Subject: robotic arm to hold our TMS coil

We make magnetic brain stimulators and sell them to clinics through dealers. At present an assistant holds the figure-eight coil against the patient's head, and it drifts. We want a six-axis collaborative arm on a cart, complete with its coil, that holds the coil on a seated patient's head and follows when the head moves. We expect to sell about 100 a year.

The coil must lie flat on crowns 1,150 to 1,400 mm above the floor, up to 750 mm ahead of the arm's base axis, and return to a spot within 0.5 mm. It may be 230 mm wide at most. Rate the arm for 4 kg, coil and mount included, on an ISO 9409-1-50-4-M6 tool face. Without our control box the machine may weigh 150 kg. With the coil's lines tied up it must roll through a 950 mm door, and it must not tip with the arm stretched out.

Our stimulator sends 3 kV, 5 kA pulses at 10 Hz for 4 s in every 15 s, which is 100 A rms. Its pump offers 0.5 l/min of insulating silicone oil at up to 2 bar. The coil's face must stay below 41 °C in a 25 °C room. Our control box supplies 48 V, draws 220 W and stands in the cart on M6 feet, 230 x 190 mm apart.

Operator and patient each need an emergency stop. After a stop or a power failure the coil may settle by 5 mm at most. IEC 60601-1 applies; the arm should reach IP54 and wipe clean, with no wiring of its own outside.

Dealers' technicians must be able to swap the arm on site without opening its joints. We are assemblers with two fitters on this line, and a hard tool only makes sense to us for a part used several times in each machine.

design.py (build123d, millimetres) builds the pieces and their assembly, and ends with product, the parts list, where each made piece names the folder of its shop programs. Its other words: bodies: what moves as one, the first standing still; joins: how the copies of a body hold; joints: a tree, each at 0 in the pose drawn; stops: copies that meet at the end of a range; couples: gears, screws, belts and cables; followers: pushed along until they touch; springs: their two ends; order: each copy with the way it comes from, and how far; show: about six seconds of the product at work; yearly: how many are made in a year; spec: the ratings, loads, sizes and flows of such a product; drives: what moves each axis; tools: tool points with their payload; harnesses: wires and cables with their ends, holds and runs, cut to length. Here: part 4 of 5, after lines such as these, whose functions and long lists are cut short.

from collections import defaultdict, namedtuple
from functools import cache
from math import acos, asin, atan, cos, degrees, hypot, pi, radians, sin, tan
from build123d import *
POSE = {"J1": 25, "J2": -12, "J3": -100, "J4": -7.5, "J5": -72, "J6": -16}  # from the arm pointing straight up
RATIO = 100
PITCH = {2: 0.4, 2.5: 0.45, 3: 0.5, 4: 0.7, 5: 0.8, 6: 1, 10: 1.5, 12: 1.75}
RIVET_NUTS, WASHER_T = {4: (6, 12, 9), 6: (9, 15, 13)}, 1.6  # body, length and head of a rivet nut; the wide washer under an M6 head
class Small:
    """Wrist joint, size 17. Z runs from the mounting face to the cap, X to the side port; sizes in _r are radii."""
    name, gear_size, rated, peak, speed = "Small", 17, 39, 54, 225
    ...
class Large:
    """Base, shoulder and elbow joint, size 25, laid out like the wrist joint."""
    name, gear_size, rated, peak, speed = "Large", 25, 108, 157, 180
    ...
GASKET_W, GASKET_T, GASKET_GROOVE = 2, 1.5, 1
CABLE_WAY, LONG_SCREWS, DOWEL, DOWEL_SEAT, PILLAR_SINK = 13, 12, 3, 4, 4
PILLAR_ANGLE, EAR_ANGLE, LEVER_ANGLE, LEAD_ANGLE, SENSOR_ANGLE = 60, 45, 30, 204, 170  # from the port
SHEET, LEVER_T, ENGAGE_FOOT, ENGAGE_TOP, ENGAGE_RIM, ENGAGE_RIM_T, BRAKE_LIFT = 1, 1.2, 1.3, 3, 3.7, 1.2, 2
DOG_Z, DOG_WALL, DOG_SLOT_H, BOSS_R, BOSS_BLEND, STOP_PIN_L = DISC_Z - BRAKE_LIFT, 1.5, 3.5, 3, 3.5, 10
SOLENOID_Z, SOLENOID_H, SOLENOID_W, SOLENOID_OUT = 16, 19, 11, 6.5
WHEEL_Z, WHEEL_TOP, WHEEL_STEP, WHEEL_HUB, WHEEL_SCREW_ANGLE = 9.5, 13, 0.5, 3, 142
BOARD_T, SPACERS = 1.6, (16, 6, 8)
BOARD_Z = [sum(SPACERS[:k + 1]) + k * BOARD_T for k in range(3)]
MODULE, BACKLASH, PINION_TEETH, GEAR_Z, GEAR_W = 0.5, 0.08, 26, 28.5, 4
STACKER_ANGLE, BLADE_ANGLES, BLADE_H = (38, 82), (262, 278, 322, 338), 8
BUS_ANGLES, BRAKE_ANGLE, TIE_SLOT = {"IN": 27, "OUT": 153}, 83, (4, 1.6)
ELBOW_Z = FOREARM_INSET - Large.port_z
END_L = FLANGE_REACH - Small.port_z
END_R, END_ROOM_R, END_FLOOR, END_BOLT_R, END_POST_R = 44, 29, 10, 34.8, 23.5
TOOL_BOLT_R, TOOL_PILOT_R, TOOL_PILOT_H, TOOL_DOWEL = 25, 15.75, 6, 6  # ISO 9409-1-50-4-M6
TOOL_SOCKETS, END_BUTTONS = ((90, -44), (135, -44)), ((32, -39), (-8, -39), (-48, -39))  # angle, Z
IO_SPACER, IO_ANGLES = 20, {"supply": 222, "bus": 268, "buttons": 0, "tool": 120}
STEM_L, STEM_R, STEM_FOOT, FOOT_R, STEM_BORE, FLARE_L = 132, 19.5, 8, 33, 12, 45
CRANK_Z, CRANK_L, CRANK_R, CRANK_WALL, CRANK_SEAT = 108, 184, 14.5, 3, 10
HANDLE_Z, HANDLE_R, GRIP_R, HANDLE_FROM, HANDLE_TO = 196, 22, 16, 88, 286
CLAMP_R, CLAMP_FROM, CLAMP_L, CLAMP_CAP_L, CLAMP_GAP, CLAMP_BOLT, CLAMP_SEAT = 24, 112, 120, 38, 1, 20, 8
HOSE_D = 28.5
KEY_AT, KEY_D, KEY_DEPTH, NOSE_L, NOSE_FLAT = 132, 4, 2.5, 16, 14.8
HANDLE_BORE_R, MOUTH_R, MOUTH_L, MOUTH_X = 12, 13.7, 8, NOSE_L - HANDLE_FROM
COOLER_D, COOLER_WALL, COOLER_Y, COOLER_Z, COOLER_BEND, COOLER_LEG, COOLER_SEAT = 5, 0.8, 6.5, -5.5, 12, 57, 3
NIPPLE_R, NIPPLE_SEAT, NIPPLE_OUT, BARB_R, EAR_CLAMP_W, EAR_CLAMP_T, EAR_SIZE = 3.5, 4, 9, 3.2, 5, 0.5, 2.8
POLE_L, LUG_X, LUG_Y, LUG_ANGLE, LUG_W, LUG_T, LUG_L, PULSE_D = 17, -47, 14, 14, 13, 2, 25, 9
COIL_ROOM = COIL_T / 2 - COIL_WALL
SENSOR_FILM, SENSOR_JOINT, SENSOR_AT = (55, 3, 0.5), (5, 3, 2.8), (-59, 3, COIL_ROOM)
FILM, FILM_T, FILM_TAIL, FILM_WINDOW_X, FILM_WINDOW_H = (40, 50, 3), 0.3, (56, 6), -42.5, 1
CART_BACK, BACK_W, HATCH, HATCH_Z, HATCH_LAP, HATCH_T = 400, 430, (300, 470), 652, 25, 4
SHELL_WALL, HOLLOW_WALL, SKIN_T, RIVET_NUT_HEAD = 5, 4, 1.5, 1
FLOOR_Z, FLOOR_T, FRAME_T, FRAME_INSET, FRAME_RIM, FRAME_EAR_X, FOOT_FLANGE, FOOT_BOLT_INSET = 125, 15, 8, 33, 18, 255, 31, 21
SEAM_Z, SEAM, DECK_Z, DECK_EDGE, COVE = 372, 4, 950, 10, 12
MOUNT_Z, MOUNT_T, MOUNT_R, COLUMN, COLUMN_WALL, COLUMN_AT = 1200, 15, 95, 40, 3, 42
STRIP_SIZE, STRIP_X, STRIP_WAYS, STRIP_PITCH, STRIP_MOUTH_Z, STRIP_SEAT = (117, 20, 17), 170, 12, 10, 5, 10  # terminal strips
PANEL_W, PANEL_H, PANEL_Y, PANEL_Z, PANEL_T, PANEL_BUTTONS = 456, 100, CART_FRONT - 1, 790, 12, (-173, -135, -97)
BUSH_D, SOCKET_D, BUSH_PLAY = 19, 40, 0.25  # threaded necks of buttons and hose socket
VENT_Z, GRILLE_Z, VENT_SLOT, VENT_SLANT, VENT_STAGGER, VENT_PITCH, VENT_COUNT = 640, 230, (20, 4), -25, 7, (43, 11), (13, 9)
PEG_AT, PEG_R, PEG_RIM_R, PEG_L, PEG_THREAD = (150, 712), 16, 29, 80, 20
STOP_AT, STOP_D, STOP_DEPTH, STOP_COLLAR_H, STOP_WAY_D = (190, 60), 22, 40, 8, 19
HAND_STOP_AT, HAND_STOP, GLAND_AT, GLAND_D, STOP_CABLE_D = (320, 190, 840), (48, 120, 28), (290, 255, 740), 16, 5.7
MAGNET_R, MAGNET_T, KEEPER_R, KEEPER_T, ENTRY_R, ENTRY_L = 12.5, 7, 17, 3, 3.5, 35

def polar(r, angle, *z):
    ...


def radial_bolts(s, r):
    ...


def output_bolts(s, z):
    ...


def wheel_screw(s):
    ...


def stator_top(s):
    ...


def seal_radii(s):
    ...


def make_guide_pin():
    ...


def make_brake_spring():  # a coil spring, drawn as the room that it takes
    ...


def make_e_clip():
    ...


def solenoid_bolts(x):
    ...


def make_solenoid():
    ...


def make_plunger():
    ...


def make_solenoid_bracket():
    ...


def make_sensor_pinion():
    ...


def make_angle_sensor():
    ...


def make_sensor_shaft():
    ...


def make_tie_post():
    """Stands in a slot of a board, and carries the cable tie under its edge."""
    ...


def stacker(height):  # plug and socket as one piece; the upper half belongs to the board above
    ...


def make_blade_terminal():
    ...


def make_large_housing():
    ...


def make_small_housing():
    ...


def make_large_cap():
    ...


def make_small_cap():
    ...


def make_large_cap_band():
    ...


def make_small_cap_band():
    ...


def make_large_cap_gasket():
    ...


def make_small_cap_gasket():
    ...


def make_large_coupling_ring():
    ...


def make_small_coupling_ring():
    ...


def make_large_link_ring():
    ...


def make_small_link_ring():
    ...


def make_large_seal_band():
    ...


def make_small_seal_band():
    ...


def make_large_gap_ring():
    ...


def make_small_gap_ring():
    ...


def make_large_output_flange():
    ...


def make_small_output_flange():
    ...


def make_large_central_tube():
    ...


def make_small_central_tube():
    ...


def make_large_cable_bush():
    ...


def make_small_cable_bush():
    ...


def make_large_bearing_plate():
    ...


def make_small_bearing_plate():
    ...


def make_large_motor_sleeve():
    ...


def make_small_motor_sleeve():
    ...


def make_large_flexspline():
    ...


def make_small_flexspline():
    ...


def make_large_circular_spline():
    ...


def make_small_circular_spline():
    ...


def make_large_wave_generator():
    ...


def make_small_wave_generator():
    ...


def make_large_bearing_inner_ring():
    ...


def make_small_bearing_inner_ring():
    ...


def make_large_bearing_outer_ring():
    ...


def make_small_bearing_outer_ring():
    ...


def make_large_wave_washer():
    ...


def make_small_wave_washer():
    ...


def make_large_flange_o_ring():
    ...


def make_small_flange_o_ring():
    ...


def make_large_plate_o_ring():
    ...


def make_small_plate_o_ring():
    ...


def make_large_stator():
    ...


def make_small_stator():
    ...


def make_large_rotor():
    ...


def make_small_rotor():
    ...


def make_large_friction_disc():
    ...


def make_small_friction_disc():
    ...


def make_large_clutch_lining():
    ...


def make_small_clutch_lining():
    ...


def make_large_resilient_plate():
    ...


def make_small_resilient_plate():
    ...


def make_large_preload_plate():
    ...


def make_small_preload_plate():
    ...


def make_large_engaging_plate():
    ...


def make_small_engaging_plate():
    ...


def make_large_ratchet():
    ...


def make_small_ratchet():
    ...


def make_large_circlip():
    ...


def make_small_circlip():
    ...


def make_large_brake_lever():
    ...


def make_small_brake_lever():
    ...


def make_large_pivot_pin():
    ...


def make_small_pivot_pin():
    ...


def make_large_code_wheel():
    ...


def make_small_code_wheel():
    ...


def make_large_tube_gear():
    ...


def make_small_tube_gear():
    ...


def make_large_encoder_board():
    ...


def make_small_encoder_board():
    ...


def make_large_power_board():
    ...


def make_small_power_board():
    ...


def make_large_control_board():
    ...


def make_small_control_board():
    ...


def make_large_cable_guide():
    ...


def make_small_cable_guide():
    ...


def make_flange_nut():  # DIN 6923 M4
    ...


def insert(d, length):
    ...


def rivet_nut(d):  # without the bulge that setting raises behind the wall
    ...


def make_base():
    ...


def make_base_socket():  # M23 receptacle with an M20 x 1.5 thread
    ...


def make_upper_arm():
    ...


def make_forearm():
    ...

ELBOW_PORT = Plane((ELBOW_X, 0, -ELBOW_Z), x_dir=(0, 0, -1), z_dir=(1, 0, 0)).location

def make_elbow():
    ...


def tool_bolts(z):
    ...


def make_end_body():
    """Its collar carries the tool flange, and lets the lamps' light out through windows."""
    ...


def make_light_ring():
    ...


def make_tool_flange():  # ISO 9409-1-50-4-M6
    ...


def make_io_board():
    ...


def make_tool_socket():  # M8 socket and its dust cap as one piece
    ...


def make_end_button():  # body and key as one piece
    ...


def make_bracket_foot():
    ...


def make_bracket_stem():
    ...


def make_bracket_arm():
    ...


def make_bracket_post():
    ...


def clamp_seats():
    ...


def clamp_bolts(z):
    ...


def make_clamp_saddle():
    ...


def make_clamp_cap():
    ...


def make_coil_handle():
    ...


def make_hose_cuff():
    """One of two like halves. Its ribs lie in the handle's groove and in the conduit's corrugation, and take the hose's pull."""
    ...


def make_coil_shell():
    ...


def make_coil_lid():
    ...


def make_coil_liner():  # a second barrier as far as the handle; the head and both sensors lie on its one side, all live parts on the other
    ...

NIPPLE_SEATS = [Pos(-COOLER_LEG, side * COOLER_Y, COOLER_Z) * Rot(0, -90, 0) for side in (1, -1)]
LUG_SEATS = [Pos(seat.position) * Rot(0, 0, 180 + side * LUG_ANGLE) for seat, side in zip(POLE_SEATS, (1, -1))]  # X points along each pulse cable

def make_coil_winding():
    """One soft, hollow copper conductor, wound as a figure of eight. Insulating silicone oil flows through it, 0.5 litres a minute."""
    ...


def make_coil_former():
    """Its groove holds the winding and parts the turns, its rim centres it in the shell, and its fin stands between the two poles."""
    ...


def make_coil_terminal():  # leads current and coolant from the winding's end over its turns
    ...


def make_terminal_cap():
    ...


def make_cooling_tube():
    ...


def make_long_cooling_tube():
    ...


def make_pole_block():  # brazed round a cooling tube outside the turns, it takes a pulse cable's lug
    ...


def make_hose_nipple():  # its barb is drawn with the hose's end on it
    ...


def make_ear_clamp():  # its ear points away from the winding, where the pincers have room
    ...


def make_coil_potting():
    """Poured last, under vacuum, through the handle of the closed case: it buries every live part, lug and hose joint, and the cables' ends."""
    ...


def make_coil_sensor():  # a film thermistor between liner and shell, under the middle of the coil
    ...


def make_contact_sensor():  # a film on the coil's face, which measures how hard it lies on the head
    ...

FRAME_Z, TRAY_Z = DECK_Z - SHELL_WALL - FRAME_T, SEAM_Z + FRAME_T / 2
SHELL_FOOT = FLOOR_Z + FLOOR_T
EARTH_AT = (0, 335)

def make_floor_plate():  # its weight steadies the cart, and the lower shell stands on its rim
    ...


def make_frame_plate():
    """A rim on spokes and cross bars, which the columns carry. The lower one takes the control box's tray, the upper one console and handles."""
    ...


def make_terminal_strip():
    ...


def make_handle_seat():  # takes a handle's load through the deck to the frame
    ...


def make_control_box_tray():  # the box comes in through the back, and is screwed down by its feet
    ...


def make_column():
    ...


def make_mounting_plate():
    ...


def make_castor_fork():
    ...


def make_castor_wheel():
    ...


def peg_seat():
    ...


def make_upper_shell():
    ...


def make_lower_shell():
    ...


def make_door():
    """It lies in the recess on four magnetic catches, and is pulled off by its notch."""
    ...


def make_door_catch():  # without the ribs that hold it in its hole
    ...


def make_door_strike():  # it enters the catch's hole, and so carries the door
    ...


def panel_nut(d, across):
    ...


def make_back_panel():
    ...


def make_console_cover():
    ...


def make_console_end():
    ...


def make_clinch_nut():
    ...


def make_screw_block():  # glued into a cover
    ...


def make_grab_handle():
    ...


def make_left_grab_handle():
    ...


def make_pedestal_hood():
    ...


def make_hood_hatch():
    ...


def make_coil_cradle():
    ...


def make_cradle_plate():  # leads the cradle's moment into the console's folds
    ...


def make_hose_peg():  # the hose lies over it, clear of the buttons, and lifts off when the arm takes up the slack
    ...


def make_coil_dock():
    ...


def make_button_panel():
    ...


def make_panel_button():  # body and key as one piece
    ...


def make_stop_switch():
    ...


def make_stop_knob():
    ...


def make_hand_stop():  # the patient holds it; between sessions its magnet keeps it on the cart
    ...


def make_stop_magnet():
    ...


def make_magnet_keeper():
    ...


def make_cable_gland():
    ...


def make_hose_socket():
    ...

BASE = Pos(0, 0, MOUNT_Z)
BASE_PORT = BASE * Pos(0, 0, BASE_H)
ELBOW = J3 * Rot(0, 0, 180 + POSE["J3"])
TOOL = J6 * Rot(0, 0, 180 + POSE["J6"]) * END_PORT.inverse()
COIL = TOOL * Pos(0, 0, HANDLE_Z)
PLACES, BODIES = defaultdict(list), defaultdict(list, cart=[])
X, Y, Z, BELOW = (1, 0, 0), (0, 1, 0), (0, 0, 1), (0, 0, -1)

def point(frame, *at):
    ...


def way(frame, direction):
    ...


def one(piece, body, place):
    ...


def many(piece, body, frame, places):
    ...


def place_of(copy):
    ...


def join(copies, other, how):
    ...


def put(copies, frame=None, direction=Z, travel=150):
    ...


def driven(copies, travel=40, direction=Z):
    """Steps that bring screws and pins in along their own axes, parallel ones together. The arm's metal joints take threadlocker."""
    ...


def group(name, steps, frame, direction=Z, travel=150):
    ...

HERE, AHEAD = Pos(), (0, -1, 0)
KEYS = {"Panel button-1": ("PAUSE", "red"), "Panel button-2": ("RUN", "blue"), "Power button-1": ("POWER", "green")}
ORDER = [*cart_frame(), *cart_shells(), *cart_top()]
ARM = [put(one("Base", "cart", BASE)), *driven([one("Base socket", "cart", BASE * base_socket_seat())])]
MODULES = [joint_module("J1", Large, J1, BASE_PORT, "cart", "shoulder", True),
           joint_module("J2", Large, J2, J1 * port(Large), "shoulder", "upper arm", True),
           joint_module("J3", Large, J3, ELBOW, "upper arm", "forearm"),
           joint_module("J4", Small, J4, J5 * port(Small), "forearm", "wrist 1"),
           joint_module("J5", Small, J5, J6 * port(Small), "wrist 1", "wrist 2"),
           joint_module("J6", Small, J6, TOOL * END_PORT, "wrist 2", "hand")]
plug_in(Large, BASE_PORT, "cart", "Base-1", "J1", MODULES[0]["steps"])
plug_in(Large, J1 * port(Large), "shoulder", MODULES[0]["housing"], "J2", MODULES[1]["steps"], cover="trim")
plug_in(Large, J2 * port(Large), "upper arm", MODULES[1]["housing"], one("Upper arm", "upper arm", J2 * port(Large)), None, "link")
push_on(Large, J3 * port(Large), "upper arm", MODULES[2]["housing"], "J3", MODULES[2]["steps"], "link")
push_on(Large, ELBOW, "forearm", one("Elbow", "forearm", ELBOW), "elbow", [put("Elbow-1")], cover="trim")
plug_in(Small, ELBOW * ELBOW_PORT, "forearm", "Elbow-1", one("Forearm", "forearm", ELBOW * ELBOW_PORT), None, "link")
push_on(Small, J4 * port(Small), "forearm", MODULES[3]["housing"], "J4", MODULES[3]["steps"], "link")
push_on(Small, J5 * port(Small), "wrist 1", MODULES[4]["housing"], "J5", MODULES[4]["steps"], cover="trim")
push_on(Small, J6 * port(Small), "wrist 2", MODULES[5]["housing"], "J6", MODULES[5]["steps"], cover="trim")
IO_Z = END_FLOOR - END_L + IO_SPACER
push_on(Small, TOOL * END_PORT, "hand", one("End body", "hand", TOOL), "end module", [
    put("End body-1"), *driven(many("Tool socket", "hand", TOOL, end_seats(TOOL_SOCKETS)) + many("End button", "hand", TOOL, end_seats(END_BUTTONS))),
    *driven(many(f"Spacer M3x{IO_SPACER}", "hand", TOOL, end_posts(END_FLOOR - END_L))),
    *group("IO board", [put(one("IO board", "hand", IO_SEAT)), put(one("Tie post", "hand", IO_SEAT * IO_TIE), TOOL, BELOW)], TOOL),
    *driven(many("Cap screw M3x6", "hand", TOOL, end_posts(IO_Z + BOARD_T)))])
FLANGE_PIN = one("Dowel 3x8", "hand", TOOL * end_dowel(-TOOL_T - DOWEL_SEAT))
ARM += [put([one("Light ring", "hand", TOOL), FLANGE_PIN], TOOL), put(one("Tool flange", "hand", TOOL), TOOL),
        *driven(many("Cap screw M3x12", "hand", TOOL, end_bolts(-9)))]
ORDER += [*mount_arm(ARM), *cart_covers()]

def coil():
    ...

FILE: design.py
def bracket_and_coil():
    foot, stem, arm, saddle = (one(piece, "hand", TOOL) for piece in ("Bracket foot", "Bracket stem", "Bracket arm", "Clamp saddle"))
    post, pin = one("Bracket post", "hand", TOOL * Pos(-CRANK_L, 0)), one("Dowel 6x12", "hand", TOOL * Pos(TOOL_BOLT_R, 0, -6))
    key = one("Dowel 4x6", "hand", TOOL * Pos(-KEY_AT, 0, HANDLE_Z - GRIP_R - DOWEL_SEAT))
    caps = many("Clamp cap", "hand", TOOL, clamp_seats())
    bolts = many("Cap screw M6x16", "hand", TOOL, tool_bolts(STEM_FOOT - 2))
    join(pin, foot, "press")
    join(key, saddle, "press")
    join([stem, post], arm, "weld")  # TIG, in a jig that takes the foot's pilot and dowel hole and the saddle's bore; dressed smooth
    join(saddle, post, "weld")
    join(foot, stem, "weld")
    bracket = [put(saddle), put(post, TOOL, BELOW), put(arm, TOOL, X), put(stem, TOOL, X), put(foot, TOOL, BELOW), put(pin, TOOL, BELOW), put(key, TOOL)]
    return [*group("bracket", bracket, TOOL, Z, 30),
            *({"put": [bolt], "path": [way(place_of(bolt), (0, 0, 45)), way(place_of(bolt), (250, 0, 0))]} for bolt in bolts),
            *group("coil", coil(), TOOL, Z, 40), put(caps, TOOL, Z, 40),
            *driven(many("Cap screw M3x16", "hand", TOOL, [seat * bolt for seat in clamp_seats() for bolt in clamp_bolts(CLAMP_SEAT)]))]


ORDER += bracket_and_coil()


# ==== Wiring
# 48 V comes from the control box through a slow 10 A fuse to the base socket. The box caps the motors' total input at 120 W.
#   The box brings it up through a precharge resistor, and its braking shunt keeps it under 55 V.
# Two emergency stops, on the console and in the patient's hand, each open both channels of a monitored input of the control box. The stop is of category 1:
#   the pulses cease, the drives lift the coil 20 mm off the head and stand, the brakes fall in, and the box's timed contactors cut the 48 V.
# The 48 V runs over the blades of the six power boards: in 1 mm2 as far as J4, and behind the 5 A fuse at each wrist board's outlet in 0.34 to 0.42 mm2.
# EtherCAT runs from control board to control board as a twisted star quad of its own. All wires that cross a joint are fine-stranded, for torsion.
#   In each joint that makes whole turns the quad lies in an open helix round the 48 V wires, tied at the middle of the joint's range.
#   The helix winds and unwinds, which keeps the quad's twist to 1800 degrees a metre in the wrist and 1200 in the large joints.
# In each joint: power board, 48 V to 12 V 2.5 A and from that to 3.3 V 0.07 A; control board, 12 V to 3.3 V 0.6 A.
#   motor: the power board's bridge, by its own leads; brake solenoid: a switch on the control board, 1 A for 0.2 s and then chopped to 0.25 A, by its own leads;
#   absolute motor encoder: SSI through the stacking connectors; output encoder: on the control board.
# I/O board, 48 V through a 1.5 A fuse to 24 V 1.5 A, and from that to 3.3 V: both tool sockets, the three buttons and the light ring.
# The cart's buttons and stops end on two terminal strips behind the door, where the control box is connected. The frame's earth lead goes to the room's earth bar.
# Winding, coolant and thermistor of the coil go through the hose to the socket on the cart's flank,
#   and from its back through the slot in the lower shell to the stimulator. The contact sensor branches off to the terminals.
#   Each sensor has a twisted pair in a screen, which is earthed at the unit that reads it.
#   The pulse leads bear twice the 3 kV; trains of 5 kA at 10 Hz, 4 s in 15, are 100 A rms and leave 40 W in them.
# The control box, which stands on the tray, with its mains cord and its cable to the arm's base, and the stimulator with its pump are units of their own and are left out

HARNESSES = []
QUAD = (("TXP>RXP", 1, 3, "yellow"), ("RXP>TXP", 3, 1, "white"), ("TXN>RXN", 2, 4, "orange"), ("RXN>TXN", 4, 2, "blue"))  # opposite cores are a pair
QUAD_TURNS, QUAD_END = 3, 4
LEFT_STRIP, RIGHT_STRIP = 1, 2
PULSE_LEAD = "25 mm2 silicone 6000 V orange"
BOARD_TOP = BOARD_Z[2] + BOARD_T
Tail = namedtuple("Tail", "ends holds runs lengths net pins")


def lead(copy, at, out, row, pitch, by="lead"):
    frame = place_of(copy)
    return {"on": copy, "by": by, "at": point(frame, *at), "out": way(frame, out), "row": way(frame, row), "pitch": pitch}


def pins_of(end, count):
    return [f"{end}.{k + 1}" for k in range(count)]


def tied(post, y):
    return {"tie": post, "at": point(place_of(post), 6, y, -2.9), "along": way(place_of(post), Z)}


def bus_end(m, side, tag):
    """Where the arm's wiring ends in a joint: two flags on the power board's blades and a plug on the control board, each behind a tie.
    End b comes from the base and takes the bus chip's port 0 (IN); end a leads on from its port 1 (OUT)."""
    s, top = m["size"], m["frame"] * Pos(0, 0, m["size"].floor_z + BOARD_TOP)
    over = lambda r, angle, z: point(top, *polar(r, angle, z))
    flags = {tag + sign: {"on": blade, "by": "flag", "at": point(place_of(blade), 0, 0, BLADE_H - 3), "out": way(top, Z)}
             for sign, blade in zip("+-", m["blades"][0 if side == "TUBE" else 2:])}
    socket, ref = ("IN", "J2") if tag == "b" else ("OUT", "J3")
    plug = {tag + "bus": {"board": m["boards"][2], "ref": ref, "keyed": f"lead and socket are marked {socket}"}}
    if side == "TUBE":
        holds = [{"tie": m["guide"], "at": point(top, x, y, 1.5), "along": way(top, Z)} for x, y in ((1.1, 0.8), (-1.7, 1.4))]
        loops = [[over(7, angle, 10), over(s.board_r - 13, angle, 9)] for angle in BLADE_ANGLES[:2]]
        loops.append([over(8, BUS_ANGLES[socket], 10), over(s.board_r - 11, BUS_ANGLES[socket], 11)])
    else:
        holds = [tied(m["post"], y) for y in (-2.4, 0.3)]
        loops = [[over(s.board_r - 7 - 3 * (1 - k), (angle - 360) / 2, 9 - 2 * k)] for k, angle in enumerate(BLADE_ANGLES[2:])]
        across = [over(s.board_r - 14, 10, 16), over(s.board_r / 3, BRAKE_ANGLE, 18), over(s.board_r - 13, BUS_ANGLES[socket] - 3, 15)]
        loops.append(across if socket == "OUT" else [over(s.board_r - 8, BUS_ANGLES[socket] - 9, 10.5)])
    runs = [[tag, *points, end] for end, points in zip(flags | plug, loops)]
    return (Tail(flags, {tag: holds[0]}, runs[:2], s.tails[side], "FUSED48" if s is Small and side == "TUBE" else "+48V", [end + ".1" for end in flags]),
            Tail(plug, {tag: holds[1]}, runs[2:], s.tails[f"{side}_{socket}"], socket + "_", pins_of(tag + "bus", 4)))


def pair(frame, x, y, z):
    return [point(frame, x, y + side, z) for side in (-1.5, 1.5)]


def to_port(m):
    """From the ties at the board's edge, through the cable way to the middle of the port: the two bundles side by side."""
    s = m["size"]
    return [pair(m["frame"], x, 0, s.port_z + z) for x, z in ((s.board_r - 2, 24), (s.port_x - 9, 3), (s.port_x + 8, 0))]


def through_tube(m):
    """From the ties at the cable guide down the central tube: the 48 V straight to its mouth, and the quad in a helix round it."""
    s, steps = m["size"], 6 * QUAD_TURNS
    heights = [QUAD_END + (s.floor_z + GEAR_Z - 2 * QUAD_END) * (1 - k / steps) for k in range(steps + 1)]
    return [[point(m["frame"], 0, 0, z) if k == steps - 1 else None, point(m["frame"], *polar(s.quad_r, 180 + 60 * k, z))] for k, z in enumerate(heights)]


def harness(name, after, ends, holds, runs, wires, lengths, **more):
    """Lengths are the free lengths of the runs, in their order."""
    for run, length in zip(runs, lengths, strict=True):
        (run["via"] if isinstance(run, dict) else run).insert(1, length)
    HARNESSES.append({"name": name, "after": after, "ends": ends, "holds": holds, "runs": runs, "wires": wires, **more})


def bus(name, after, near, pairs, far, lengths, size, strands, amps, sleeve=None):
    """One length of the arm's wiring: 48 V, in fine wires that share a crimp, and beside it the star quad."""
    for use, a, points, b, length in zip(("48 V", "EtherCAT"), near, zip(*pairs), far, lengths):
        runs = [["a", *filter(None, points), "b"], *a.runs, *b.runs]
        if use == "48 V":
            runs[0] = {"via": runs[0], "cover": sleeve} if sleeve else runs[0]
            nets = (a.net if a.net == b.net else f"{a.net}>{b.net}", "GND")
            wires = [[net, start, end, f"{size} PTFE flex {colour}", round(amps / strands, 2)]
                     for net, start, end, colour in zip(nets, a.pins, b.pins, ("red", "black"))] * strands
        else:
            runs = [{"via": run, "cover": "twisted"} for run in runs]
            wires = [[a.net + nets.replace(">", ">" + b.net), a.pins[k - 1], b.pins[n - 1], "AWG30 PTFE flex " + colour, 0.02] for nets, k, n, colour in QUAD]
        harness(f"{name} {use}", after, a.ends | b.ends, a.holds | b.holds, runs, wires, (length, *a.lengths, *b.lengths))


def joint_leads(m):
    s, frame = m["size"], m["frame"]
    top = s.floor_z + BOARD_TOP
    ends = {"motor": lead(m["stator"], polar(s.stator_r - 1.5, LEAD_ANGLE, stator_top(s)), Z, polar(1, LEAD_ANGLE + 90, 0), 1.8),
            "bridge": {"board": m["boards"][1], "ref": "J5", "fitted_in_place": True}}
    rise = [point(frame, *polar(s.stator_r - 0.5, LEAD_ANGLE, top - 4)), point(frame, *polar(s.board_r - 9, LEAD_ANGLE + 12, top + s.top_spacer))]
    harness(m["axis"] + " motor", m["last"], ends, {}, [["motor", *rise, "bridge"]],
            [[net, f"motor.{k}", f"bridge.{k}", f"{s.motor_wire} PTFE {colour}", s.watts // 48] for k, (net, colour) in enumerate(zip("UVW", ("red", "white", "black")), 1)],
            s.tails["motor"])
    ends = {"brake": lead(m["solenoid"], (2.8, -4.6, SOLENOID_Z + SOLENOID_H), Z, X, 1.25), "switch": {"board": m["boards"][2], "ref": "J4"}}
    harness(m["axis"] + " brake", m["last"], ends, {}, [["brake", point(frame, *polar(s.board_r - 11, BRAKE_ANGLE + 12, top + 11)), "switch"]],
            [["+12V", "brake.1", "switch.1", "AWG28 PTFE red", 0.25], ["BRAKE", "brake.2", "switch.2", "AWG28 PTFE black", 0.25]], s.tails["brake"])


def end_module_leads(name, piece, ref, angle, spots, nets, amps):
    """Buttons or tool sockets, soldered on outside the body: their wires loop under the I/O board and come up through its middle."""
    at = lambda r, a, z: point(TOOL, *polar(r, a, z))
    ends = {"io": {"board": "IO board-1", "ref": ref, "fitted_in_place": True, "after": "@IO board"}}
    ends |= {f"u{k}": lead(f"{piece}-{k}", (0, 0, -8), BELOW, Y, 1.1, "solder") for k in range(1, len(spots) + 1)}
    holds = {"y": {"by": "glue", "on": "IO board-1", "at": at(8.4, angle, IO_Z + 1), "along": way(TOOL, Z), "after": "@IO board"}}
    runs = [["y", at(12, angle, IO_Z + 13), "io"],
            *(["y", at(12, a - 15, z - 7), at(22, a - 35, z - 6), at(17, a - 25, z + 3), at(21, a, z), f"u{k}"] for k, (a, z) in enumerate(spots, 1))]
    wires = [[net.format(k + 1), f"u{k + 1}.{n}", f"io.{k * len(nets) + n}", "AWG28 PTFE " + colour, amps]
             for k in range(len(spots)) for n, (net, colour) in enumerate(nets, 1)]
    harness(name, "End body-1", ends, holds, runs, wires, (27, *[72] * len(spots)))


def wire_arm():
    j1, j2, j3, j4, j5, j6 = MODULES
    for m in MODULES:
        joint_leads(m)
    socket = [Tail({"a": lead("Base socket-1", (x, 0, -9), BELOW, Y, pitch)}, {}, [], (), net, pins_of("a", count))
              for x, pitch, net, count in ((2.5, 3, "+48V", 2), (-2.5, 1.5, "OUT_", 4))]
    slack = [pair(BASE, -10, -25, 22), pair(BASE, 8, -20, 45), pair(BASE_PORT, 0, 0, 0)]
    bus("Base to J1", "@J1", socket, slack + through_tube(j1)[::-1], bus_end(j1, "TUBE", "b"), (280, 350), "AWG22", 3, 10)
    bus("J1 to J2", "@J2", bus_end(j1, "PORT", "a"), to_port(j1)[:2] + through_tube(j2)[::-1], bus_end(j2, "TUBE", "b"), (190, 260), "AWG22", 3, 10)
    bus("J2 to J3", "@J3", bus_end(j2, "PORT", "a"), to_port(j2) + to_port(j3)[::-1], bus_end(j3, "PORT", "b"), (415, 415), "AWG22", 3, 10, "braid")
    bend = [pair(ELBOW, 0, 0, -5), pair(ELBOW, 20, 0, 10 - ELBOW_Z), pair(ELBOW * ELBOW_PORT, 0, 0, 0)]
    bus("J3 to J4", "@J4", bus_end(j3, "TUBE", "a"), bend + to_port(j4)[::-1], bus_end(j4, "PORT", "b"), (590, 590), "AWG22", 3, 10)
    bus("J4 to J5", "@J5", bus_end(j4, "TUBE", "a"), through_tube(j4) + to_port(j5)[1::-1], bus_end(j5, "PORT", "b"), (163, 204), "AWG24", 2, 5)
    bus("J5 to J6", "@J6", bus_end(j5, "TUBE", "a"), through_tube(j5) + to_port(j6)[1::-1], bus_end(j6, "PORT", "b"), (163, 204), "AWG24", 2, 5)
    tool = [Tail({use: {"board": "IO board-1", "ref": ref}}, {"b": tied("Tie post-7", y)}, [["b", point(TOOL, *polar(13, IO_ANGLES[use], IO_Z + 14)), use]],
                 (length,), net, pins_of(use, count)) for use, ref, y, length, net, count in (("supply", "J1", 1.1, 30, "BUS48", 2), ("bus", "J2", -1.1, 33, "IN_", 4))]
    bus("J6 to tool", "@end module", bus_end(j6, "TUBE", "a"), [*through_tube(j6), pair(TOOL, 0, 0, END_FLOOR - END_L)], tool, (142, 180), "AWG22", 1, 1)
    end_module_leads("End buttons", "End button", "J3", IO_ANGLES["buttons"], END_BUTTONS, (("KEY{}", "white"), ("GND", "black")), 0.01)
    end_module_leads("Tool sockets", "Tool socket", "J4", IO_ANGLES["tool"], TOOL_SOCKETS,
                     (("+24V", "brown"), ("GND", "blue"), ("IN{}", "white"), ("OUT{}", "black")), 0.75)


def sensor_pair(net, start, first, end, last):
    return {"kind": "2x0.08 screened twisted pair PTFE flex cable", "d": 2.4, "from": start, "to": end,
            "cores": [[f"{net}{k}", f"{first + k}", f"{last + k}", colour, 0.01] for k, colour in enumerate(("white", "brown"))]}


def wire_coil():
    """The hose follows any one axis as far as cart and arm let it go, and any two through half a turn each. The controller bars further winding."""
    rearward, mouth = (-1, 0, 0), MOUTH_X - MOUTH_L
    ends = {"plug": lead("Hose socket-1", (0, 0, -10), Z, X, 0.1, "screw") | {"mm2": 25, "amps": 125},  # wired last, once handle and conduit are threaded on
            "ntc": lead("Coil sensor-1", (-SENSOR_JOINT[0], 0, SENSOR_JOINT[2] / 2), rearward, Y, 0.1),
            "touch": lead("Contact sensor-1", (-FILM_TAIL[0], -1.5, 0), rearward, Y, 0.1)}
    inside = [["grip", point(COIL, MOUTH_X, y, COIL_ROOM + 1.4), end] for end, y in (("ntc", 2), ("touch", -1.5))]
    for k, (lug, nipple) in enumerate(zip(LUG_SEATS, NIPPLE_SEATS)):
        ends[f"coil{k}"] = {"on": f"Cap screw M5x10-{k + 1}", "by": "ring M5", "mm2": 25,  # tubular lug 25-5
                            "at": point(COIL * lug, 0, 0, 0), "out": way(COIL * lug, X), "row": way(COIL, Z)}
        ends[f"cool{k}"] = lead(f"Hose nipple-{k + 1}", (0, 0, NIPPLE_OUT), Z, Y, 1, "fitting")
        inside += [["grip", point(COIL * lug, LUG_L + MOUTH_L, 0, PULSE_D / 2), f"coil{k}"], ["grip", point(COIL, mouth, nipple.position.Y, COOLER_Z), f"cool{k}"]]
    holds = {"cuff": {"by": "Hose cuff-1", "at": point(COIL, 6 - HANDLE_TO, 0, 0), "along": way(COIL, X), "after": "@hose cuff-2"},
             "boot": {"by": "Hose socket-1", "at": point(place_of("Hose socket-1"), 0, 0, 32), "along": X},
             "grip": {"by": "glue", "on": "Coil handle-1", "at": point(COIL, -HANDLE_TO / 2, 0, -2), "along": way(COIL, X), "after": "Coil handle-1"}}
    over = point(peg_seat(), *polar(PEG_R + HOSE_D / 2 + 1, 30, PEG_L / 2))
    hang = [[-38, -205, 1290], [-12, -205, 1110], [70, -225, 915], over, [260, -235, 420], [450, -200, 230], [650, -100, 330], [670, -40, 610], [540, -25, 830]]
    runs = [{"via": ["cuff", *hang, "boot"], "cover": "conduit 21"}, ["boot", "plug"], ["cuff", "grip"], *inside]
    wires = [[f"PULSE{k}", f"coil{k}.1", f"plug.{k + 1}", PULSE_LEAD, 100] for k in (0, 1)]
    cables = [{"kind": "PU hose 6x4", "d": 6, "from": f"cool{k}", "to": "plug"} for k in (0, 1)]
    cables += [sensor_pair("NTC", "ntc", 1, "plug", 3), sensor_pair("TOUCH", "touch", 1, "plug", 5)]
    harness("Coil hose", "Coil former-1", ends, holds, runs, wires, (2300, 40, 137, 83, 92, 88, 79, 88, 79), cables=cables)


def terminals(strip_number, first, count):
    """Ways of a terminal strip, on the side that faces the door. The control box's leads go into the other side."""
    x = STRIP_PITCH * (first - 1 + (count - STRIP_WAYS) / 2)
    return lead(f"Terminal strip-{strip_number}", (x, -STRIP_SIZE[1] / 2, STRIP_MOUTH_Z), AHEAD, X, STRIP_PITCH, "screw")


def wire_feed():
    """The fixed lines behind the hose's socket."""
    ends = {"socket": lead("Hose socket-1", (0, 0, -25), BELOW, X, 0.1, "screw") | {"mm2": 25, "amps": 125}, "box": terminals(RIGHT_STRIP, 11, 2),
            "stimulator": {"by": "open", "at": [0, CART_BACK + 15, GRILLE_Z], "out": AHEAD, "pitch": 0.1}}
    holds = {name: {"tie": "Column-4", "at": [COLUMN_AT + COLUMN / 2 + 10.5, COLUMN_AT, SEAM_Z + z], "along": Z} for name, z in (("high", 220), ("low", -120))}
    trunk = (["socket", [230, -15, 840], [100, 35, 720], "high"], ["high", [102, COLUMN_AT, SEAM_Z], "low"], ["low", [65, 110, SHELL_FOOT + 35], [10, 300, GRILLE_Z - 10], "stimulator"])
    runs = [*({"via": via, "cover": "braid"} for via in trunk), ["high", [150, -5, TRAY_Z + 130], [220, -70, TRAY_Z + 40], "box"]]
    wires = [[f"PULSE{k}", f"socket.{k + 1}", f"stimulator.{k + 1}", PULSE_LEAD, 100] for k in (0, 1)]
    cables = [{"kind": "PU hose 6x4", "d": 6, "from": "socket", "to": "stimulator"} for _ in range(2)]
    cables += [sensor_pair("NTC", "stimulator", 3, "socket", 3), sensor_pair("TOUCH", "box", 1, "socket", 5)]
    harness("Coil feed", "@upper shell", ends, holds, runs, wires, (430, 352, 445, 350), cables=cables)


def wire_stops():
    hand, gland = place_of("Hand stop-1"), place_of("Cable gland-1")
    ends = {"box": terminals(RIGHT_STRIP, 1, 8), "desk": lead("Stop switch-1", (0, 0, -STOP_DEPTH), BELOW, X, 4, "screw"),
            "hand": lead("Hand stop-1", (0, ENTRY_L - HAND_STOP[1] / 2, HAND_STOP[2] / 2), (0, -1, 0), X, 1.6, "screw")}
    holds = {"gland": {"by": "Cable gland-1", "at": point(gland, 0, 0, 10), "along": way(gland, Z)},
             "column": {"tie": "Column-3", "at": [COLUMN_AT + COLUMN / 2 + 5, -COLUMN_AT, SEAM_Z + 250], "along": Z}}
    loop = [point(hand, x, y, z) for x, y, z in ((0, -350, 14), (0, -560, 24), (45, -605, 44), (90, -560, 59), (72, -160, 64))]
    runs = [["hand", *loop, "gland"], ["gland", [150, 110, GLAND_AT[2]], "column"], ["desk", [*STOP_AT, DECK_Z], [*STOP_AT, FRAME_Z - 30], "column"],
            ["column", [110, -90, TRAY_Z + 130], [150, -115, TRAY_Z + 45], "box"]]
    cores = (("A_OUT", "brown"), ("A_IN", "white"), ("B_OUT", "blue"), ("B_IN", "black"))
    cables = [{"kind": "4x0.5 flex cable", "d": STOP_CABLE_D, "from": end, "to": "box",
               "cores": [[f"{end.upper()}_STOP_{net}", f"{k}", f"{4 * n + k}", colour, 0.05] for k, (net, colour) in enumerate(cores, 1)]}
              for n, end in enumerate(("desk", "hand"))]
    harness("Emergency stops", "Hand stop-1", ends, holds, runs, [], (1230, 455, 525, 330), cables=cables)


def wire_cart():
    ends = {"box": terminals(LEFT_STRIP, 7, 6)} | {f"key{k}": lead(key, (0, 0, -30), BELOW, X, 3) for k, key in enumerate(KEYS, 1)}
    holds = {"column": {"tie": "Column-1", "at": [-COLUMN_AT - COLUMN / 2 - 3.2, -COLUMN_AT, PANEL_Z - 100], "along": Z}}
    runs = [{"via": ["column", [-105, -85, TRAY_Z + 150], [-140, -110, TRAY_Z + 45], "box"], "cover": "tape"}]
    runs += [["column", [x, PANEL_Y + 60, PANEL_Z - 5], f"key{k}"] for k, x in enumerate(PANEL_BUTTONS, 1)]
    wires = [[f"{use}_{n}", f"key{k}.{n}", f"box.{2 * k + n - 2}", "AWG24 " + colour, 0.05]
             for k, (use, colour) in enumerate(KEYS.values(), 1) for n in (1, 2)]
    harness("Cart buttons", "@upper shell", ends, holds, runs, wires, (385, 230, 205, 190))
    ends = {"frame": {"on": "Cap screw M4x8-1", "by": "ring M4", "at": [*EARTH_AT, TRAY_Z], "out": (-1, 0, 0), "row": Z},
            "room": {"by": "open", "at": [-35, CART_BACK + 15, GRILLE_Z], "out": AHEAD}}
    harness("Earth", "Lower shell-1", ends, {}, [["frame", [-50, EARTH_AT[1] - 5, SEAM_Z - 25], [-40, EARTH_AT[1], GRILLE_Z + 25], "room"]],
            [["PE", "frame.1", "room.1", "2.5 mm2 green-yellow"]], (240,))


wire_arm()
wire_coil()
wire_feed()
wire_stops()
wire_cart()

SHOW = [{"move": dict(zip(POSE, angles)), "seconds": seconds} for angles, seconds in (
    ((0, 8, 10, -18, 0, 0), 1.2), ((-30, 2, 14, -10, -35, 40), 1.6), ((-30, -6, 4, 8, -35, 40), 1), ((0, 8, 10, -18, 0, 0), 1.6), ((0,) * 6, 1.2))]

# ==== Materials and bought parts

ALLOY, CAST, STEEL, SHEET_STEEL = "aluminium 6061-T6", "aluminium A356", "mild steel S235", "steel DC01"
GREY, DARK, BLACK, SILVER, BLUE = (colour + " paint" for colour in ("#48494c", "#34373a", "#202022", "#cfd1d4", "#12378c"))
WHITE = "#ecebe6 plastic"
SOLENOID = "open-frame push solenoid actuator, cone pole, 12 ohm, stroke 2: 2.5 N at 12 V for 0.2 s, holds 4 N at 0.75 W"
SENSOR = "multi-turn absolute encoder 12 mm, SSI, 3.3 V"
STOP = "emergency stop switch 22, latching mushroom 40, two positive-opening NC contacts, 24 V 2 A, screw terminals"
HAND_CONTROL = "hand-held emergency stop switch, latching mushroom 40, two positive-opening NC contacts, 24 V 2 A, screw terminals, with pot magnet"
CASTOR = "swivel castor 100 with total lock, M12 stem, 100 kg"


def made(material, finish, **more):
    return {"material": material, "finish": finish, **more}


def bought(name, finish, material="steel", **more):
    return {"bought": name, "finish": finish, "material": material, **more}


def threads(d, length, places, male=False, pitch=None):
    return [{"male": male, "d": d, "pitch": pitch or PITCH[d], "from": point(place, 0, 0, 0), "to": point(place, 0, 0, -length)} for place in places]


def standard_part(name):
    kind, _, size = name.rpartition(" ")
    if kind == "Spacer":
        ends = threads(3, 6, [Pos()], True) + threads(3, 5.2, [Pos(0, 0, int(size[3:]))])
        return bought(f"hexagon spacer {size}, male and female", "brass", "brass", threads=ends)
    return {"bought": {"Cap screw": "ISO4762 ", "Button screw": "ISO7380 ", "Countersunk screw": "ISO10642 ", "Set screw": "ISO4026 ", "Dowel": "ISO2338 "}[kind] + size}


def joint_pieces(s):
    reducer = f"hollow strain wave reducer, size {s.gear_size}, {RATIO}:1, with crossed roller bearing"
    motor = f"frameless servo motor {2 * s.stator_r:g} x {s.stator_h}, 48 V {s.watts} W"
    bearing = f"sealed ball bearing {s.bearing}-2RS"
    band = f"flat seal ring {1.94 * s.neck_r:.0f} x 0.8, stretched to {2 * s.neck_r:g}"
    return {f"{s.name} {name}": entry for name, entry in {
        "housing": made(CAST, GREY),
        "cap": made("PC-ABS", "#3c3d40 plastic"),
        "cap band": made("PA12", SILVER),
        "cap gasket": bought(f"self-adhesive EPDM foam sealing strip {GASKET_W} x {GASKET_T}, cut to length", "black rubber", "foam"),
        "coupling ring": made(ALLOY, "aluminium"),
        "link ring": made(ALLOY, GREY),
        "seal band": bought("black " + band, "black rubber", "rubber NBR"),
        "trim band": bought("silver-grey " + band, "#c4c6c9 plastic", "silicone"),
        "gap ring": made("PTFE", "white plastic"),
        "output flange": made(ALLOY, "aluminium", threads=threads(s.screw, s.radial_depth, radial_bolts(s, s.spigot_r))),
        "central tube": made(ALLOY, "aluminium"),
        "cable bush": made("PA12", "black plastic"),
        "bearing plate": made(ALLOY, "aluminium"),
        "motor sleeve": made("steel C45", "steel"),
        "flexspline": bought(reducer, "steel", grams=s.grams["outer"]),
        "circular spline": bought(reducer, "steel", grams=s.grams["output"], threads=threads(s.screw, 9, output_bolts(s, s.flange_h))),
        "wave generator": bought(reducer, "steel", grams=s.grams["cam"]),
        "bearing inner ring": bought(bearing, "steel", grams=0.4 * s.grams["bearing"]),
        "bearing outer ring": bought(bearing, "steel", grams=0.6 * s.grams["bearing"]),
        "wave washer": bought(f"wave spring washer for a {2 * s.bearing_r:g} bore, free height 1.6", "blackened steel", "spring steel"),
        "flange O-ring": {"bought": f"ORING {2 * seal_radii(s)[0] - 1:g}x1"},
        "plate O-ring": {"bought": f"ORING {2 * seal_radii(s)[1] - 1:g}x1"},
        "stator": bought(motor, "copper", grams=s.grams["stator"]),
        "rotor": bought(motor, "nickel", grams=s.grams["rotor"]),
        "friction disc": made("spring steel", "steel"),
        "clutch lining": made("phenolic laminate", "#6b4423 plastic"),
        "resilient plate": bought(f"wave spring washer for a {2 * s.plate_r + 3:g} bore, free height 2.5, {s.brake_newtons} N at {SHEET}", "blackened steel", "spring steel"),
        "preload plate": made("stainless steel 304", "stainless steel"),
        "engaging plate": made("aluminium 7075-T6", "aluminium"),
        "ratchet": made("spring steel", "steel"),
        "circlip": bought(f"circlip DIN 471 {2 * s.tail_r:g} x {s.clip_t}", "blackened steel", "spring steel", flexible=True),
        "brake lever": made("stainless steel 304", "stainless steel"),
        "pivot pin": made("stainless steel 303", "stainless steel"),
        "code wheel": bought(f"reflective absolute encoder code wheel {2 * s.plate_r - 5:g} on its hub", "chrome", "aluminium",
                             threads=threads(2, WHEEL_HUB, [wheel_screw(s)])),
        "tube gear": made("brass C360", "brass"),
        "encoder board": made("FR4", "green plastic"),
        "power board": made("FR4", "green plastic"),
        "control board": made("FR4", "green plastic"),
        "cable guide": made("PA12", "black plastic"),
    }.items()}


CATALOGUE = {
    **joint_pieces(Large),
    **joint_pieces(Small),
    "Guide pin": made("cold-heading steel C10C", "blackened steel"),
    "Stop pin": bought(f"hardened dowel pin ISO 8734 {DOWEL} m6 x {STOP_PIN_L}", "steel", "bearing steel 100Cr6"),
    "Brake spring": made("spring steel", "steel"),
    "Solenoid": bought(SOLENOID, "zinc steel", grams=12, threads=threads(2, 3.2, solenoid_bolts(SOLENOID_W / 2))),
    "Plunger": bought(SOLENOID, "steel", grams=2),
    "Solenoid bracket": made("stainless steel 304", "stainless steel"),
    "Tie post": made("PA12", "black plastic"),
    "Sensor pinion": made("brass C360", "brass"),
    "Angle sensor": bought(SENSOR, "black plastic", "plastic", grams=3),
    "Sensor shaft": bought(SENSOR, "steel", grams=1),
    "Short stacker": bought("board-to-board connector 2x6, 1.27 pitch, 6 high, mated", "black plastic", "plastic", grams=0.4),
    "Tall stacker": bought("board-to-board connector 2x6, 1.27 pitch, 8 high, mated", "black plastic", "plastic", grams=0.5),
    "Blade terminal": bought("PCB blade terminal 4.8 x 0.8, 15 A", "tin", "brass"),
    "Base": made(CAST, GREY),
    "Base socket": bought("M23 hybrid socket, 48 V 20 A and EtherCAT", "nickel", "brass", grams=55, threads=threads(20, 9, [Pos()], True, 1.5)),
    "Upper arm": made(CAST, GREY),
    "Elbow": made(CAST, "#8d8e92 paint"),
    "Forearm": made(CAST, GREY),
    "End body": made(ALLOY, "#d9dbe0 paint"),
    "Light ring": made("acrylic", "#9fb0d0 plastic"),
    "Tool flange": made(ALLOY, "aluminium"),
    "IO board": made("FR4", "green plastic"),
    "Tool socket": bought("M8 panel socket, 4 pins, 24 V 1.5 A, with solder cups and dust cap", "black plastic", "brass", grams=6, threads=threads(8, 8, [Pos()], True, 1)),
    "End button": bought("push button switch M8, 24 V 0.1 A, with solder lugs", "#77787c plastic", "brass", grams=5, threads=threads(8, 8, [Pos()], True, 1)),
    "Bracket foot": made(ALLOY, BLACK),
    "Bracket stem": made(ALLOY, BLACK),
    "Bracket arm": made(ALLOY, BLACK),
    "Bracket post": made(ALLOY, BLACK),
    "Clamp saddle": made(ALLOY, BLACK),
    "Clamp cap": made(ALLOY, BLACK),
    "Coil handle": made("ABS", "black plastic"),
    "Hose cuff": made("PA12", "black plastic"),
    "Coil shell": made("PA12", BLUE),
    "Coil lid": made("PA12", BLUE),
    "Coil winding": made("copper", "copper"),
    "Coil potting": bought("high-voltage potting epoxy, 20 kV/mm", "#b98a3a plastic", "epoxy", grams=300),
    "Coil liner": made("PET", "white plastic"),
    "Coil terminal": made("copper", "copper"),
    "Terminal cap": made("copper", "copper"),
    "Cooling tube": made("copper", "copper"),
    "Long cooling tube": made("copper", "copper"),
    "Coil former": made("PA12", "white plastic"),
    "Pole block": made("copper", "copper"),

    "Hose nipple": bought("braze-on barbed hose nipple, for tube 5 and hose 6x4, 10 bar", "brass", "brass"),
    "Ear clamp": bought("stepless ear clamp 5.8 to 7, 5 wide", "stainless steel", "stainless steel 304"),
    "Contact sensor": bought("self-adhesive force sensing film 40 x 50, 0.2 to 20 N, with a sealed screened lead", "#12378c plastic", "plastic", grams=1),
    "Coil sensor": bought("film NTC thermistor 10k, with a sealed screened lead", "black plastic", "plastic", grams=1),
    "Floor plate": made(STEEL, BLACK),
    "Frame plate": made(STEEL, BLACK),
    "Handle seat": made(STEEL, BLACK),
    "Control box tray": made(SHEET_STEEL, "zinc steel"),
    "Terminal strip": bought("12-way screw terminal strip, pitch 10, with wire guards", "white plastic", "PA6", grams=45),
    "Column": made(STEEL, BLACK),
    "Mounting plate": made(STEEL, BLACK),
    "Castor fork": bought(CASTOR, "light grey plastic", grams=520, threads=threads(12, FLOOR_T, [Pos(0, 0, FLOOR_Z + FLOOR_T)], True)),
    "Castor wheel": bought(CASTOR, "grey plastic", "PA6", grams=230),
    "Upper shell": made("HDPE", WHITE),
    "Lower shell": made("HDPE", WHITE),
    "Door": made("ABS", WHITE),
    "Door catch": bought("round press-in door catch 14 x 12, ribbed, with a magnet of 10 N", "white plastic", "magnet", grams=6),
    "Door strike": bought("self-adhesive steel strike plate 12 x 1", "zinc steel"),
    "Flange nut": bought("flange nut DIN 6923 M4", "zinc steel", threads=threads(4, 4.6, [Pos()])),
    "Socket nut": bought("thin nut M40 x 1.5", "zinc steel", threads=threads(SOCKET_D, 4, [Pos()], False, 1.5)),
    "Panel nut": bought("thin nut M19 x 1", "zinc steel", threads=threads(BUSH_D, 4, [Pos()], False, 1)),
    "Back panel": made("ABS", WHITE),
    "Console cover": made(SHEET_STEEL, DARK),
    "Console end": made(SHEET_STEEL, DARK),
    "Grab handle": made("HDPE", WHITE),
    "Left grab handle": made("HDPE", WHITE),
    "Pedestal hood": made("ABS", DARK),
    "Hood hatch": made("PA12", DARK),
    "Screw block": made("ABS", "black plastic"),
    "Coil cradle": made("HDPE", "#34373a plastic"),
    "Cradle plate": made(STEEL, BLACK),
    "Hose peg": made(ALLOY, "aluminium"),
    "Coil dock": made("PETG", BLACK),
    "Button panel": made("ABS", "#e2e1dc plastic"),
    "Panel button": bought("push button switch 19, 24 V 1 A, with leads", "#55565a plastic", "brass", grams=20, threads=threads(BUSH_D, 30, [Pos()], True, 1)),
    "Power button": bought("green push button switch 19, 24 V 1 A, with leads", "#3f9072 plastic", "brass", grams=20, threads=threads(BUSH_D, 30, [Pos()], True, 1)),
    "Hose socket": bought("coil connector, 3 kV pulse, 125 A, with screened signal contacts and coolant couplings", "black plastic", "plastic", grams=180, threads=threads(SOCKET_D, 25, [Pos()], True, 1.5)),
    "Stop switch": bought(STOP, "yellow plastic", "plastic", grams=35, threads=threads(STOP_D, STOP_DEPTH, [Pos()], True, 1)),
    "Stop switch knob": bought(STOP, "red plastic", "plastic", grams=10),
    "Stop nut": bought("thin nut M22 x 1", "zinc steel", threads=threads(STOP_D, 4, [Pos()], False, 1)),
    "Hand stop": bought(HAND_CONTROL, "yellow plastic", "plastic", grams=105),
    "Hand stop magnet": bought(HAND_CONTROL, "zinc steel", "magnet", grams=25),
    "Hand stop knob": bought(HAND_CONTROL, "red plastic", "plastic", grams=10),
    "Magnet keeper": bought("countersunk keeper disc 34 x 3 for a pot magnet", "zinc steel"),
    "Cable gland": bought("cable gland M16 x 1.5 with long thread, for cable of 4 to 8", "light grey plastic", "PA6", threads=threads(GLAND_D, 12, [Pos()], True, 1.5)),
    "Gland nut": bought("thin nut M16 x 1.5", "zinc steel", threads=threads(GLAND_D, 4, [Pos()], False, 1.5)),
    "E-clip": {"bought": "DIN6799 1.5"},
    "Clinch nut": {"bought": "CLINCH M4"},
    "Insert M3": {"bought": "INSERT M3x6"},
    "Insert M4": {"bought": "INSERT M4x6"},
    "Wide washer M6": bought("wide washer ISO 7093 M6", "zinc steel"),
    **{f"Rivet nut M{d}": bought(f"knurled blind rivet nut M{d}, flat head, grip 3 to 5.5", "zinc steel", threads=threads(d, length + RIVET_NUT_HEAD, [Pos(0, 0, RIVET_NUT_HEAD)]))
       for d, (_, length, _) in RIVET_NUTS.items()},
}
PIECES = {name: CATALOGUE.get(name) or standard_part(name) for name in PLACES}
for name, entry in PIECES.items():
    if "bought" not in entry:
        entry.setdefault("folder", name.lower().replace(" ", "_"))


def copies(name, piece):
    return [place * piece for place in PLACES[name]]


if __name__ == "__main__":
    assembly = Compound(children=[
        *copies("Large housing", make_large_housing()),  # Large housing
        *copies("Small housing", make_small_housing()),  # Small housing
        *copies("Large cap", make_large_cap()),  # Large cap
        *copies("Small cap", make_small_cap()),  # Small cap
        *copies("Large cap band", make_large_cap_band()),  # Large cap band
        *copies("Small cap band", make_small_cap_band()),  # Small cap band
        *copies("Large cap gasket", make_large_cap_gasket()),  # Large cap gasket
        *copies("Small cap gasket", make_small_cap_gasket()),  # Small cap gasket
        *copies("Large coupling ring", make_large_coupling_ring()),  # Large coupling ring
        *copies("Small coupling ring", make_small_coupling_ring()),  # Small coupling ring
        *copies("Large link ring", make_large_link_ring()),  # Large link ring
        *copies("Small link ring", make_small_link_ring()),  # Small link ring
        *copies("Large seal band", make_large_seal_band()),  # Large seal band
        *copies("Small seal band", make_small_seal_band()),  # Small seal band
        *copies("Large trim band", make_large_seal_band()),  # Large trim band
        *copies("Small trim band", make_small_seal_band()),  # Small trim band
        *copies("Large gap ring", make_large_gap_ring()),  # Large gap ring
        *copies("Small gap ring", make_small_gap_ring()),  # Small gap ring
        *copies("Large output flange", make_large_output_flange()),  # Large output flange
        *copies("Small output flange", make_small_output_flange()),  # Small output flange
        *copies("Large central tube", make_large_central_tube()),  # Large central tube
        *copies("Small central tube", make_small_central_tube()),  # Small central tube
        *copies("Large cable bush", make_large_cable_bush()),  # Large cable bush
        *copies("Small cable bush", make_small_cable_bush()),  # Small cable bush
        *copies("Large bearing plate", make_large_bearing_plate()),  # Large bearing plate
        *copies("Small bearing plate", make_small_bearing_plate()),  # Small bearing plate
        *copies("Large motor sleeve", make_large_motor_sleeve()),  # Large motor sleeve
        *copies("Small motor sleeve", make_small_motor_sleeve()),  # Small motor sleeve
        *copies("Large flexspline", make_large_flexspline()),  # Large flexspline
        *copies("Small flexspline", make_small_flexspline()),  # Small flexspline
        *copies("Large circular spline", make_large_circular_spline()),  # Large circular spline
        *copies("Small circular spline", make_small_circular_spline()),  # Small circular spline
        *copies("Large wave generator", make_large_wave_generator()),  # Large wave generator
        *copies("Small wave generator", make_small_wave_generator()),  # Small wave generator
        *copies("Large bearing inner ring", make_large_bearing_inner_ring()),  # Large bearing inner ring
        *copies("Small bearing inner ring", make_small_bearing_inner_ring()),  # Small bearing inner ring
        *copies("Large bearing outer ring", make_large_bearing_outer_ring()),  # Large bearing outer ring
        *copies("Small bearing outer ring", make_small_bearing_outer_ring()),  # Small bearing outer ring
        *copies("Large wave washer", make_large_wave_washer()),  # Large wave washer
        *copies("Small wave washer", make_small_wave_washer()),  # Small wave washer
        *copies("Large flange O-ring", make_large_flange_o_ring()),  # Large flange O-ring
        *copies("Small flange O-ring", make_small_flange_o_ring()),  # Small flange O-ring
        *copies("Large plate O-ring", make_large_plate_o_ring()),  # Large plate O-ring
        *copies("Small plate O-ring", make_small_plate_o_ring()),  # Small plate O-ring
        *copies("Large stator", make_large_stator()),  # Large stator
        *copies("Small stator", make_small_stator()),  # Small stator
        *copies("Large rotor", make_large_rotor()),  # Large rotor
        *copies("Small rotor", make_small_rotor()),  # Small rotor
        *copies("Large friction disc", make_large_friction_disc()),  # Large friction disc
        *copies("Small friction disc", make_small_friction_disc()),  # Small friction disc
        *copies("Large clutch lining", make_large_clutch_lining()),  # Large clutch lining
        *copies("Small clutch lining", make_small_clutch_lining()),  # Small clutch lining
        *copies("Large resilient plate", make_large_resilient_plate()),  # Large resilient plate
        *copies("Small resilient plate", make_small_resilient_plate()),  # Small resilient plate
        *copies("Large preload plate", make_large_preload_plate()),  # Large preload plate
        *copies("Small preload plate", make_small_preload_plate()),  # Small preload plate
        *copies("Large engaging plate", make_large_engaging_plate()),  # Large engaging plate
        *copies("Small engaging plate", make_small_engaging_plate()),  # Small engaging plate
        *copies("Large ratchet", make_large_ratchet()),  # Large ratchet
        *copies("Small ratchet", make_small_ratchet()),  # Small ratchet
        *copies("Large circlip", make_large_circlip()),  # Large circlip
        *copies("Small circlip", make_small_circlip()),  # Small circlip
        *copies("Large brake lever", make_large_brake_lever()),  # Large brake lever
        *copies("Small brake lever", make_small_brake_lever()),  # Small brake lever
        *copies("Large pivot pin", make_large_pivot_pin()),  # Large pivot pin
        *copies("Small pivot pin", make_small_pivot_pin()),  # Small pivot pin
        *copies("Large code wheel", make_large_code_wheel()),  # Large code wheel
        *copies("Small code wheel", make_small_code_wheel()),  # Small code wheel
        *copies("Large tube gear", make_large_tube_gear()),  # Large tube gear
        *copies("Small tube gear", make_small_tube_gear()),  # Small tube gear
        *copies("Large encoder board", make_large_encoder_board()),  # Large encoder board
        *copies("Small encoder board", make_small_encoder_board()),  # Small encoder board
        *copies("Large power board", make_large_power_board()),  # Large power board
        *copies("Small power board", make_small_power_board()),  # Small power board
        *copies("Large control board", make_large_control_board()),  # Large control board
        *copies("Small control board", make_small_control_board()),  # Small control board
        *copies("Large cable guide", make_large_cable_guide()),  # Large cable guide
        *copies("Small cable guide", make_small_cable_guide()),  # Small cable guide
        *copies("Guide pin", make_guide_pin()),  # Guide pin
        *copies("Brake spring", make_brake_spring()),  # Brake spring
        *copies("Solenoid", make_solenoid()),  # Solenoid
        *copies("Plunger", make_plunger()),  # Plunger
        *copies("Solenoid bracket", make_solenoid_bracket()),  # Solenoid bracket
        *copies("Tie post", make_tie_post()),  # Tie post
        *copies("Sensor pinion", make_sensor_pinion()),  # Sensor pinion
        *copies("Angle sensor", make_angle_sensor()),  # Angle sensor
        *copies("Sensor shaft", make_sensor_shaft()),  # Sensor shaft
        *copies("Short stacker", stacker(SPACERS[1])),  # Short stacker
        *copies("Tall stacker", stacker(SPACERS[2])),  # Tall stacker
        *copies("Blade terminal", make_blade_terminal()),  # Blade terminal
        *copies("Base", make_base()),  # Base
        *copies("Base socket", make_base_socket()),  # Base socket
        *copies("Upper arm", make_upper_arm()),  # Upper arm
        *copies("Elbow", make_elbow()),  # Elbow
        *copies("Forearm", make_forearm()),  # Forearm
        *copies("End body", make_end_body()),  # End body
        *copies("Light ring", make_light_ring()),  # Light ring
        *copies("Tool flange", make_tool_flange()),  # Tool flange
        *copies("IO board", make_io_board()),  # IO board
        *copies("Tool socket", make_tool_socket()),  # Tool socket
        *copies("End button", make_end_button()),  # End button
        *copies("Bracket foot", make_bracket_foot()),  # Bracket foot
        *copies("Bracket stem", make_bracket_stem()),  # Bracket stem
        *copies("Bracket arm", make_bracket_arm()),  # Bracket arm
        *copies("Bracket post", make_bracket_post()),  # Bracket post
        *copies("Clamp saddle", make_clamp_saddle()),  # Clamp saddle
        *copies("Clamp cap", make_clamp_cap()),  # Clamp cap
        *copies("Coil handle", make_coil_handle()),  # Coil handle
        *copies("Hose cuff", make_hose_cuff()),  # Hose cuff
        *copies("Coil shell", make_coil_shell()),  # Coil shell
        *copies("Coil lid", make_coil_lid()),  # Coil lid
        *copies("Coil winding", make_coil_winding()),  # Coil winding
        *copies("Coil potting", make_coil_potting()),  # Coil potting
        *copies("Coil liner", make_coil_liner()),  # Coil liner
        *copies("Coil terminal", make_coil_terminal()),  # Coil terminal
        *copies("Terminal cap", make_terminal_cap()),  # Terminal cap
        *copies("Cooling tube", make_cooling_tube()),  # Cooling tube
        *copies("Long cooling tube", make_long_cooling_tube()),  # Long cooling tube
        *copies("Hose nipple", make_hose_nipple()),  # Hose nipple
        *copies("Ear clamp", make_ear_clamp()),  # Ear clamp
        *copies("Pole block", make_pole_block()),  # Pole block
        *copies("Coil former", make_coil_former()),  # Coil former
        *copies("Contact sensor", make_contact_sensor()),  # Contact sensor
        *copies("Coil sensor", make_coil_sensor()),  # Coil sensor
        *copies("Floor plate", make_floor_plate()),  # Floor plate
        *copies("Frame plate", make_frame_plate()),  # Frame plate
        *copies("Handle seat", make_handle_seat()),  # Handle seat
        *copies("Control box tray", make_control_box_tray()),  # Control box tray
        *copies("Terminal strip", make_terminal_strip()),  # Terminal strip
        *copies("Column", make_column()),  # Column
        *copies("Mounting plate", make_mounting_plate()),  # Mounting plate
        *copies("Castor fork", make_castor_fork()),  # Castor fork
        *copies("Castor wheel", make_castor_wheel()),  # Castor wheel
        *copies("Upper shell", make_upper_shell()),  # Upper shell
        *copies("Lower shell", make_lower_shell()),  # Lower shell
        *copies("Door", make_door()),  # Door
        *copies("Door catch", make_door_catch()),  # Door catch
        *copies("Door strike", make_door_strike()),  # Door strike
        *copies("Flange nut", make_flange_nut()),  # Flange nut
        *copies("Socket nut", panel_nut(SOCKET_D, 46)),  # Socket nut
        *copies("Panel nut", panel_nut(BUSH_D, 24)),  # Panel nut
        *copies("Back panel", make_back_panel()),  # Back panel
        *copies("Console cover", make_console_cover()),  # Console cover
        *copies("Console end", make_console_end()),  # Console end
        *copies("Grab handle", make_grab_handle()),  # Grab handle
        *copies("Left grab handle", make_left_grab_handle()),  # Left grab handle
        *copies("Pedestal hood", make_pedestal_hood()),  # Pedestal hood
        *copies("Hood hatch", make_hood_hatch()),  # Hood hatch
        *copies("Screw block", make_screw_block()),  # Screw block
        *copies("Coil cradle", make_coil_cradle()),  # Coil cradle
        *copies("Cradle plate", make_cradle_plate()),  # Cradle plate
        *copies("Hose peg", make_hose_peg()),  # Hose peg
        *copies("Coil dock", make_coil_dock()),  # Coil dock
        *copies("Button panel", make_button_panel()),  # Button panel
        *copies("Panel button", make_panel_button()),  # Panel button
        *copies("Power button", make_panel_button()),  # Power button
        *copies("Hose socket", make_hose_socket()),  # Hose socket
        *copies("Stop switch", make_stop_switch()),  # Stop switch
        *copies("Stop switch knob", make_stop_knob()),  # Stop switch knob
        *copies("Stop nut", panel_nut(STOP_D, 27)),  # Stop nut
        *copies("Hand stop", make_hand_stop()),  # Hand stop
        *copies("Hand stop magnet", make_stop_magnet()),  # Hand stop magnet
        *copies("Hand stop knob", make_stop_knob()),  # Hand stop knob
        *copies("Magnet keeper", make_magnet_keeper()),  # Magnet keeper
        *copies("Cable gland", make_cable_gland()),  # Cable gland
        *copies("Gland nut", panel_nut(GLAND_D, 20)),  # Gland nut
        *copies("E-clip", make_e_clip()),  # E-clip
        *copies("Clinch nut", make_clinch_nut()),  # Clinch nut
        *copies("Insert M3", insert(3, 6)),  # Insert M3
        *copies("Insert M4", insert(4, 6)),  # Insert M4
        *copies("Rivet nut M4", rivet_nut(4)),  # Rivet nut M4
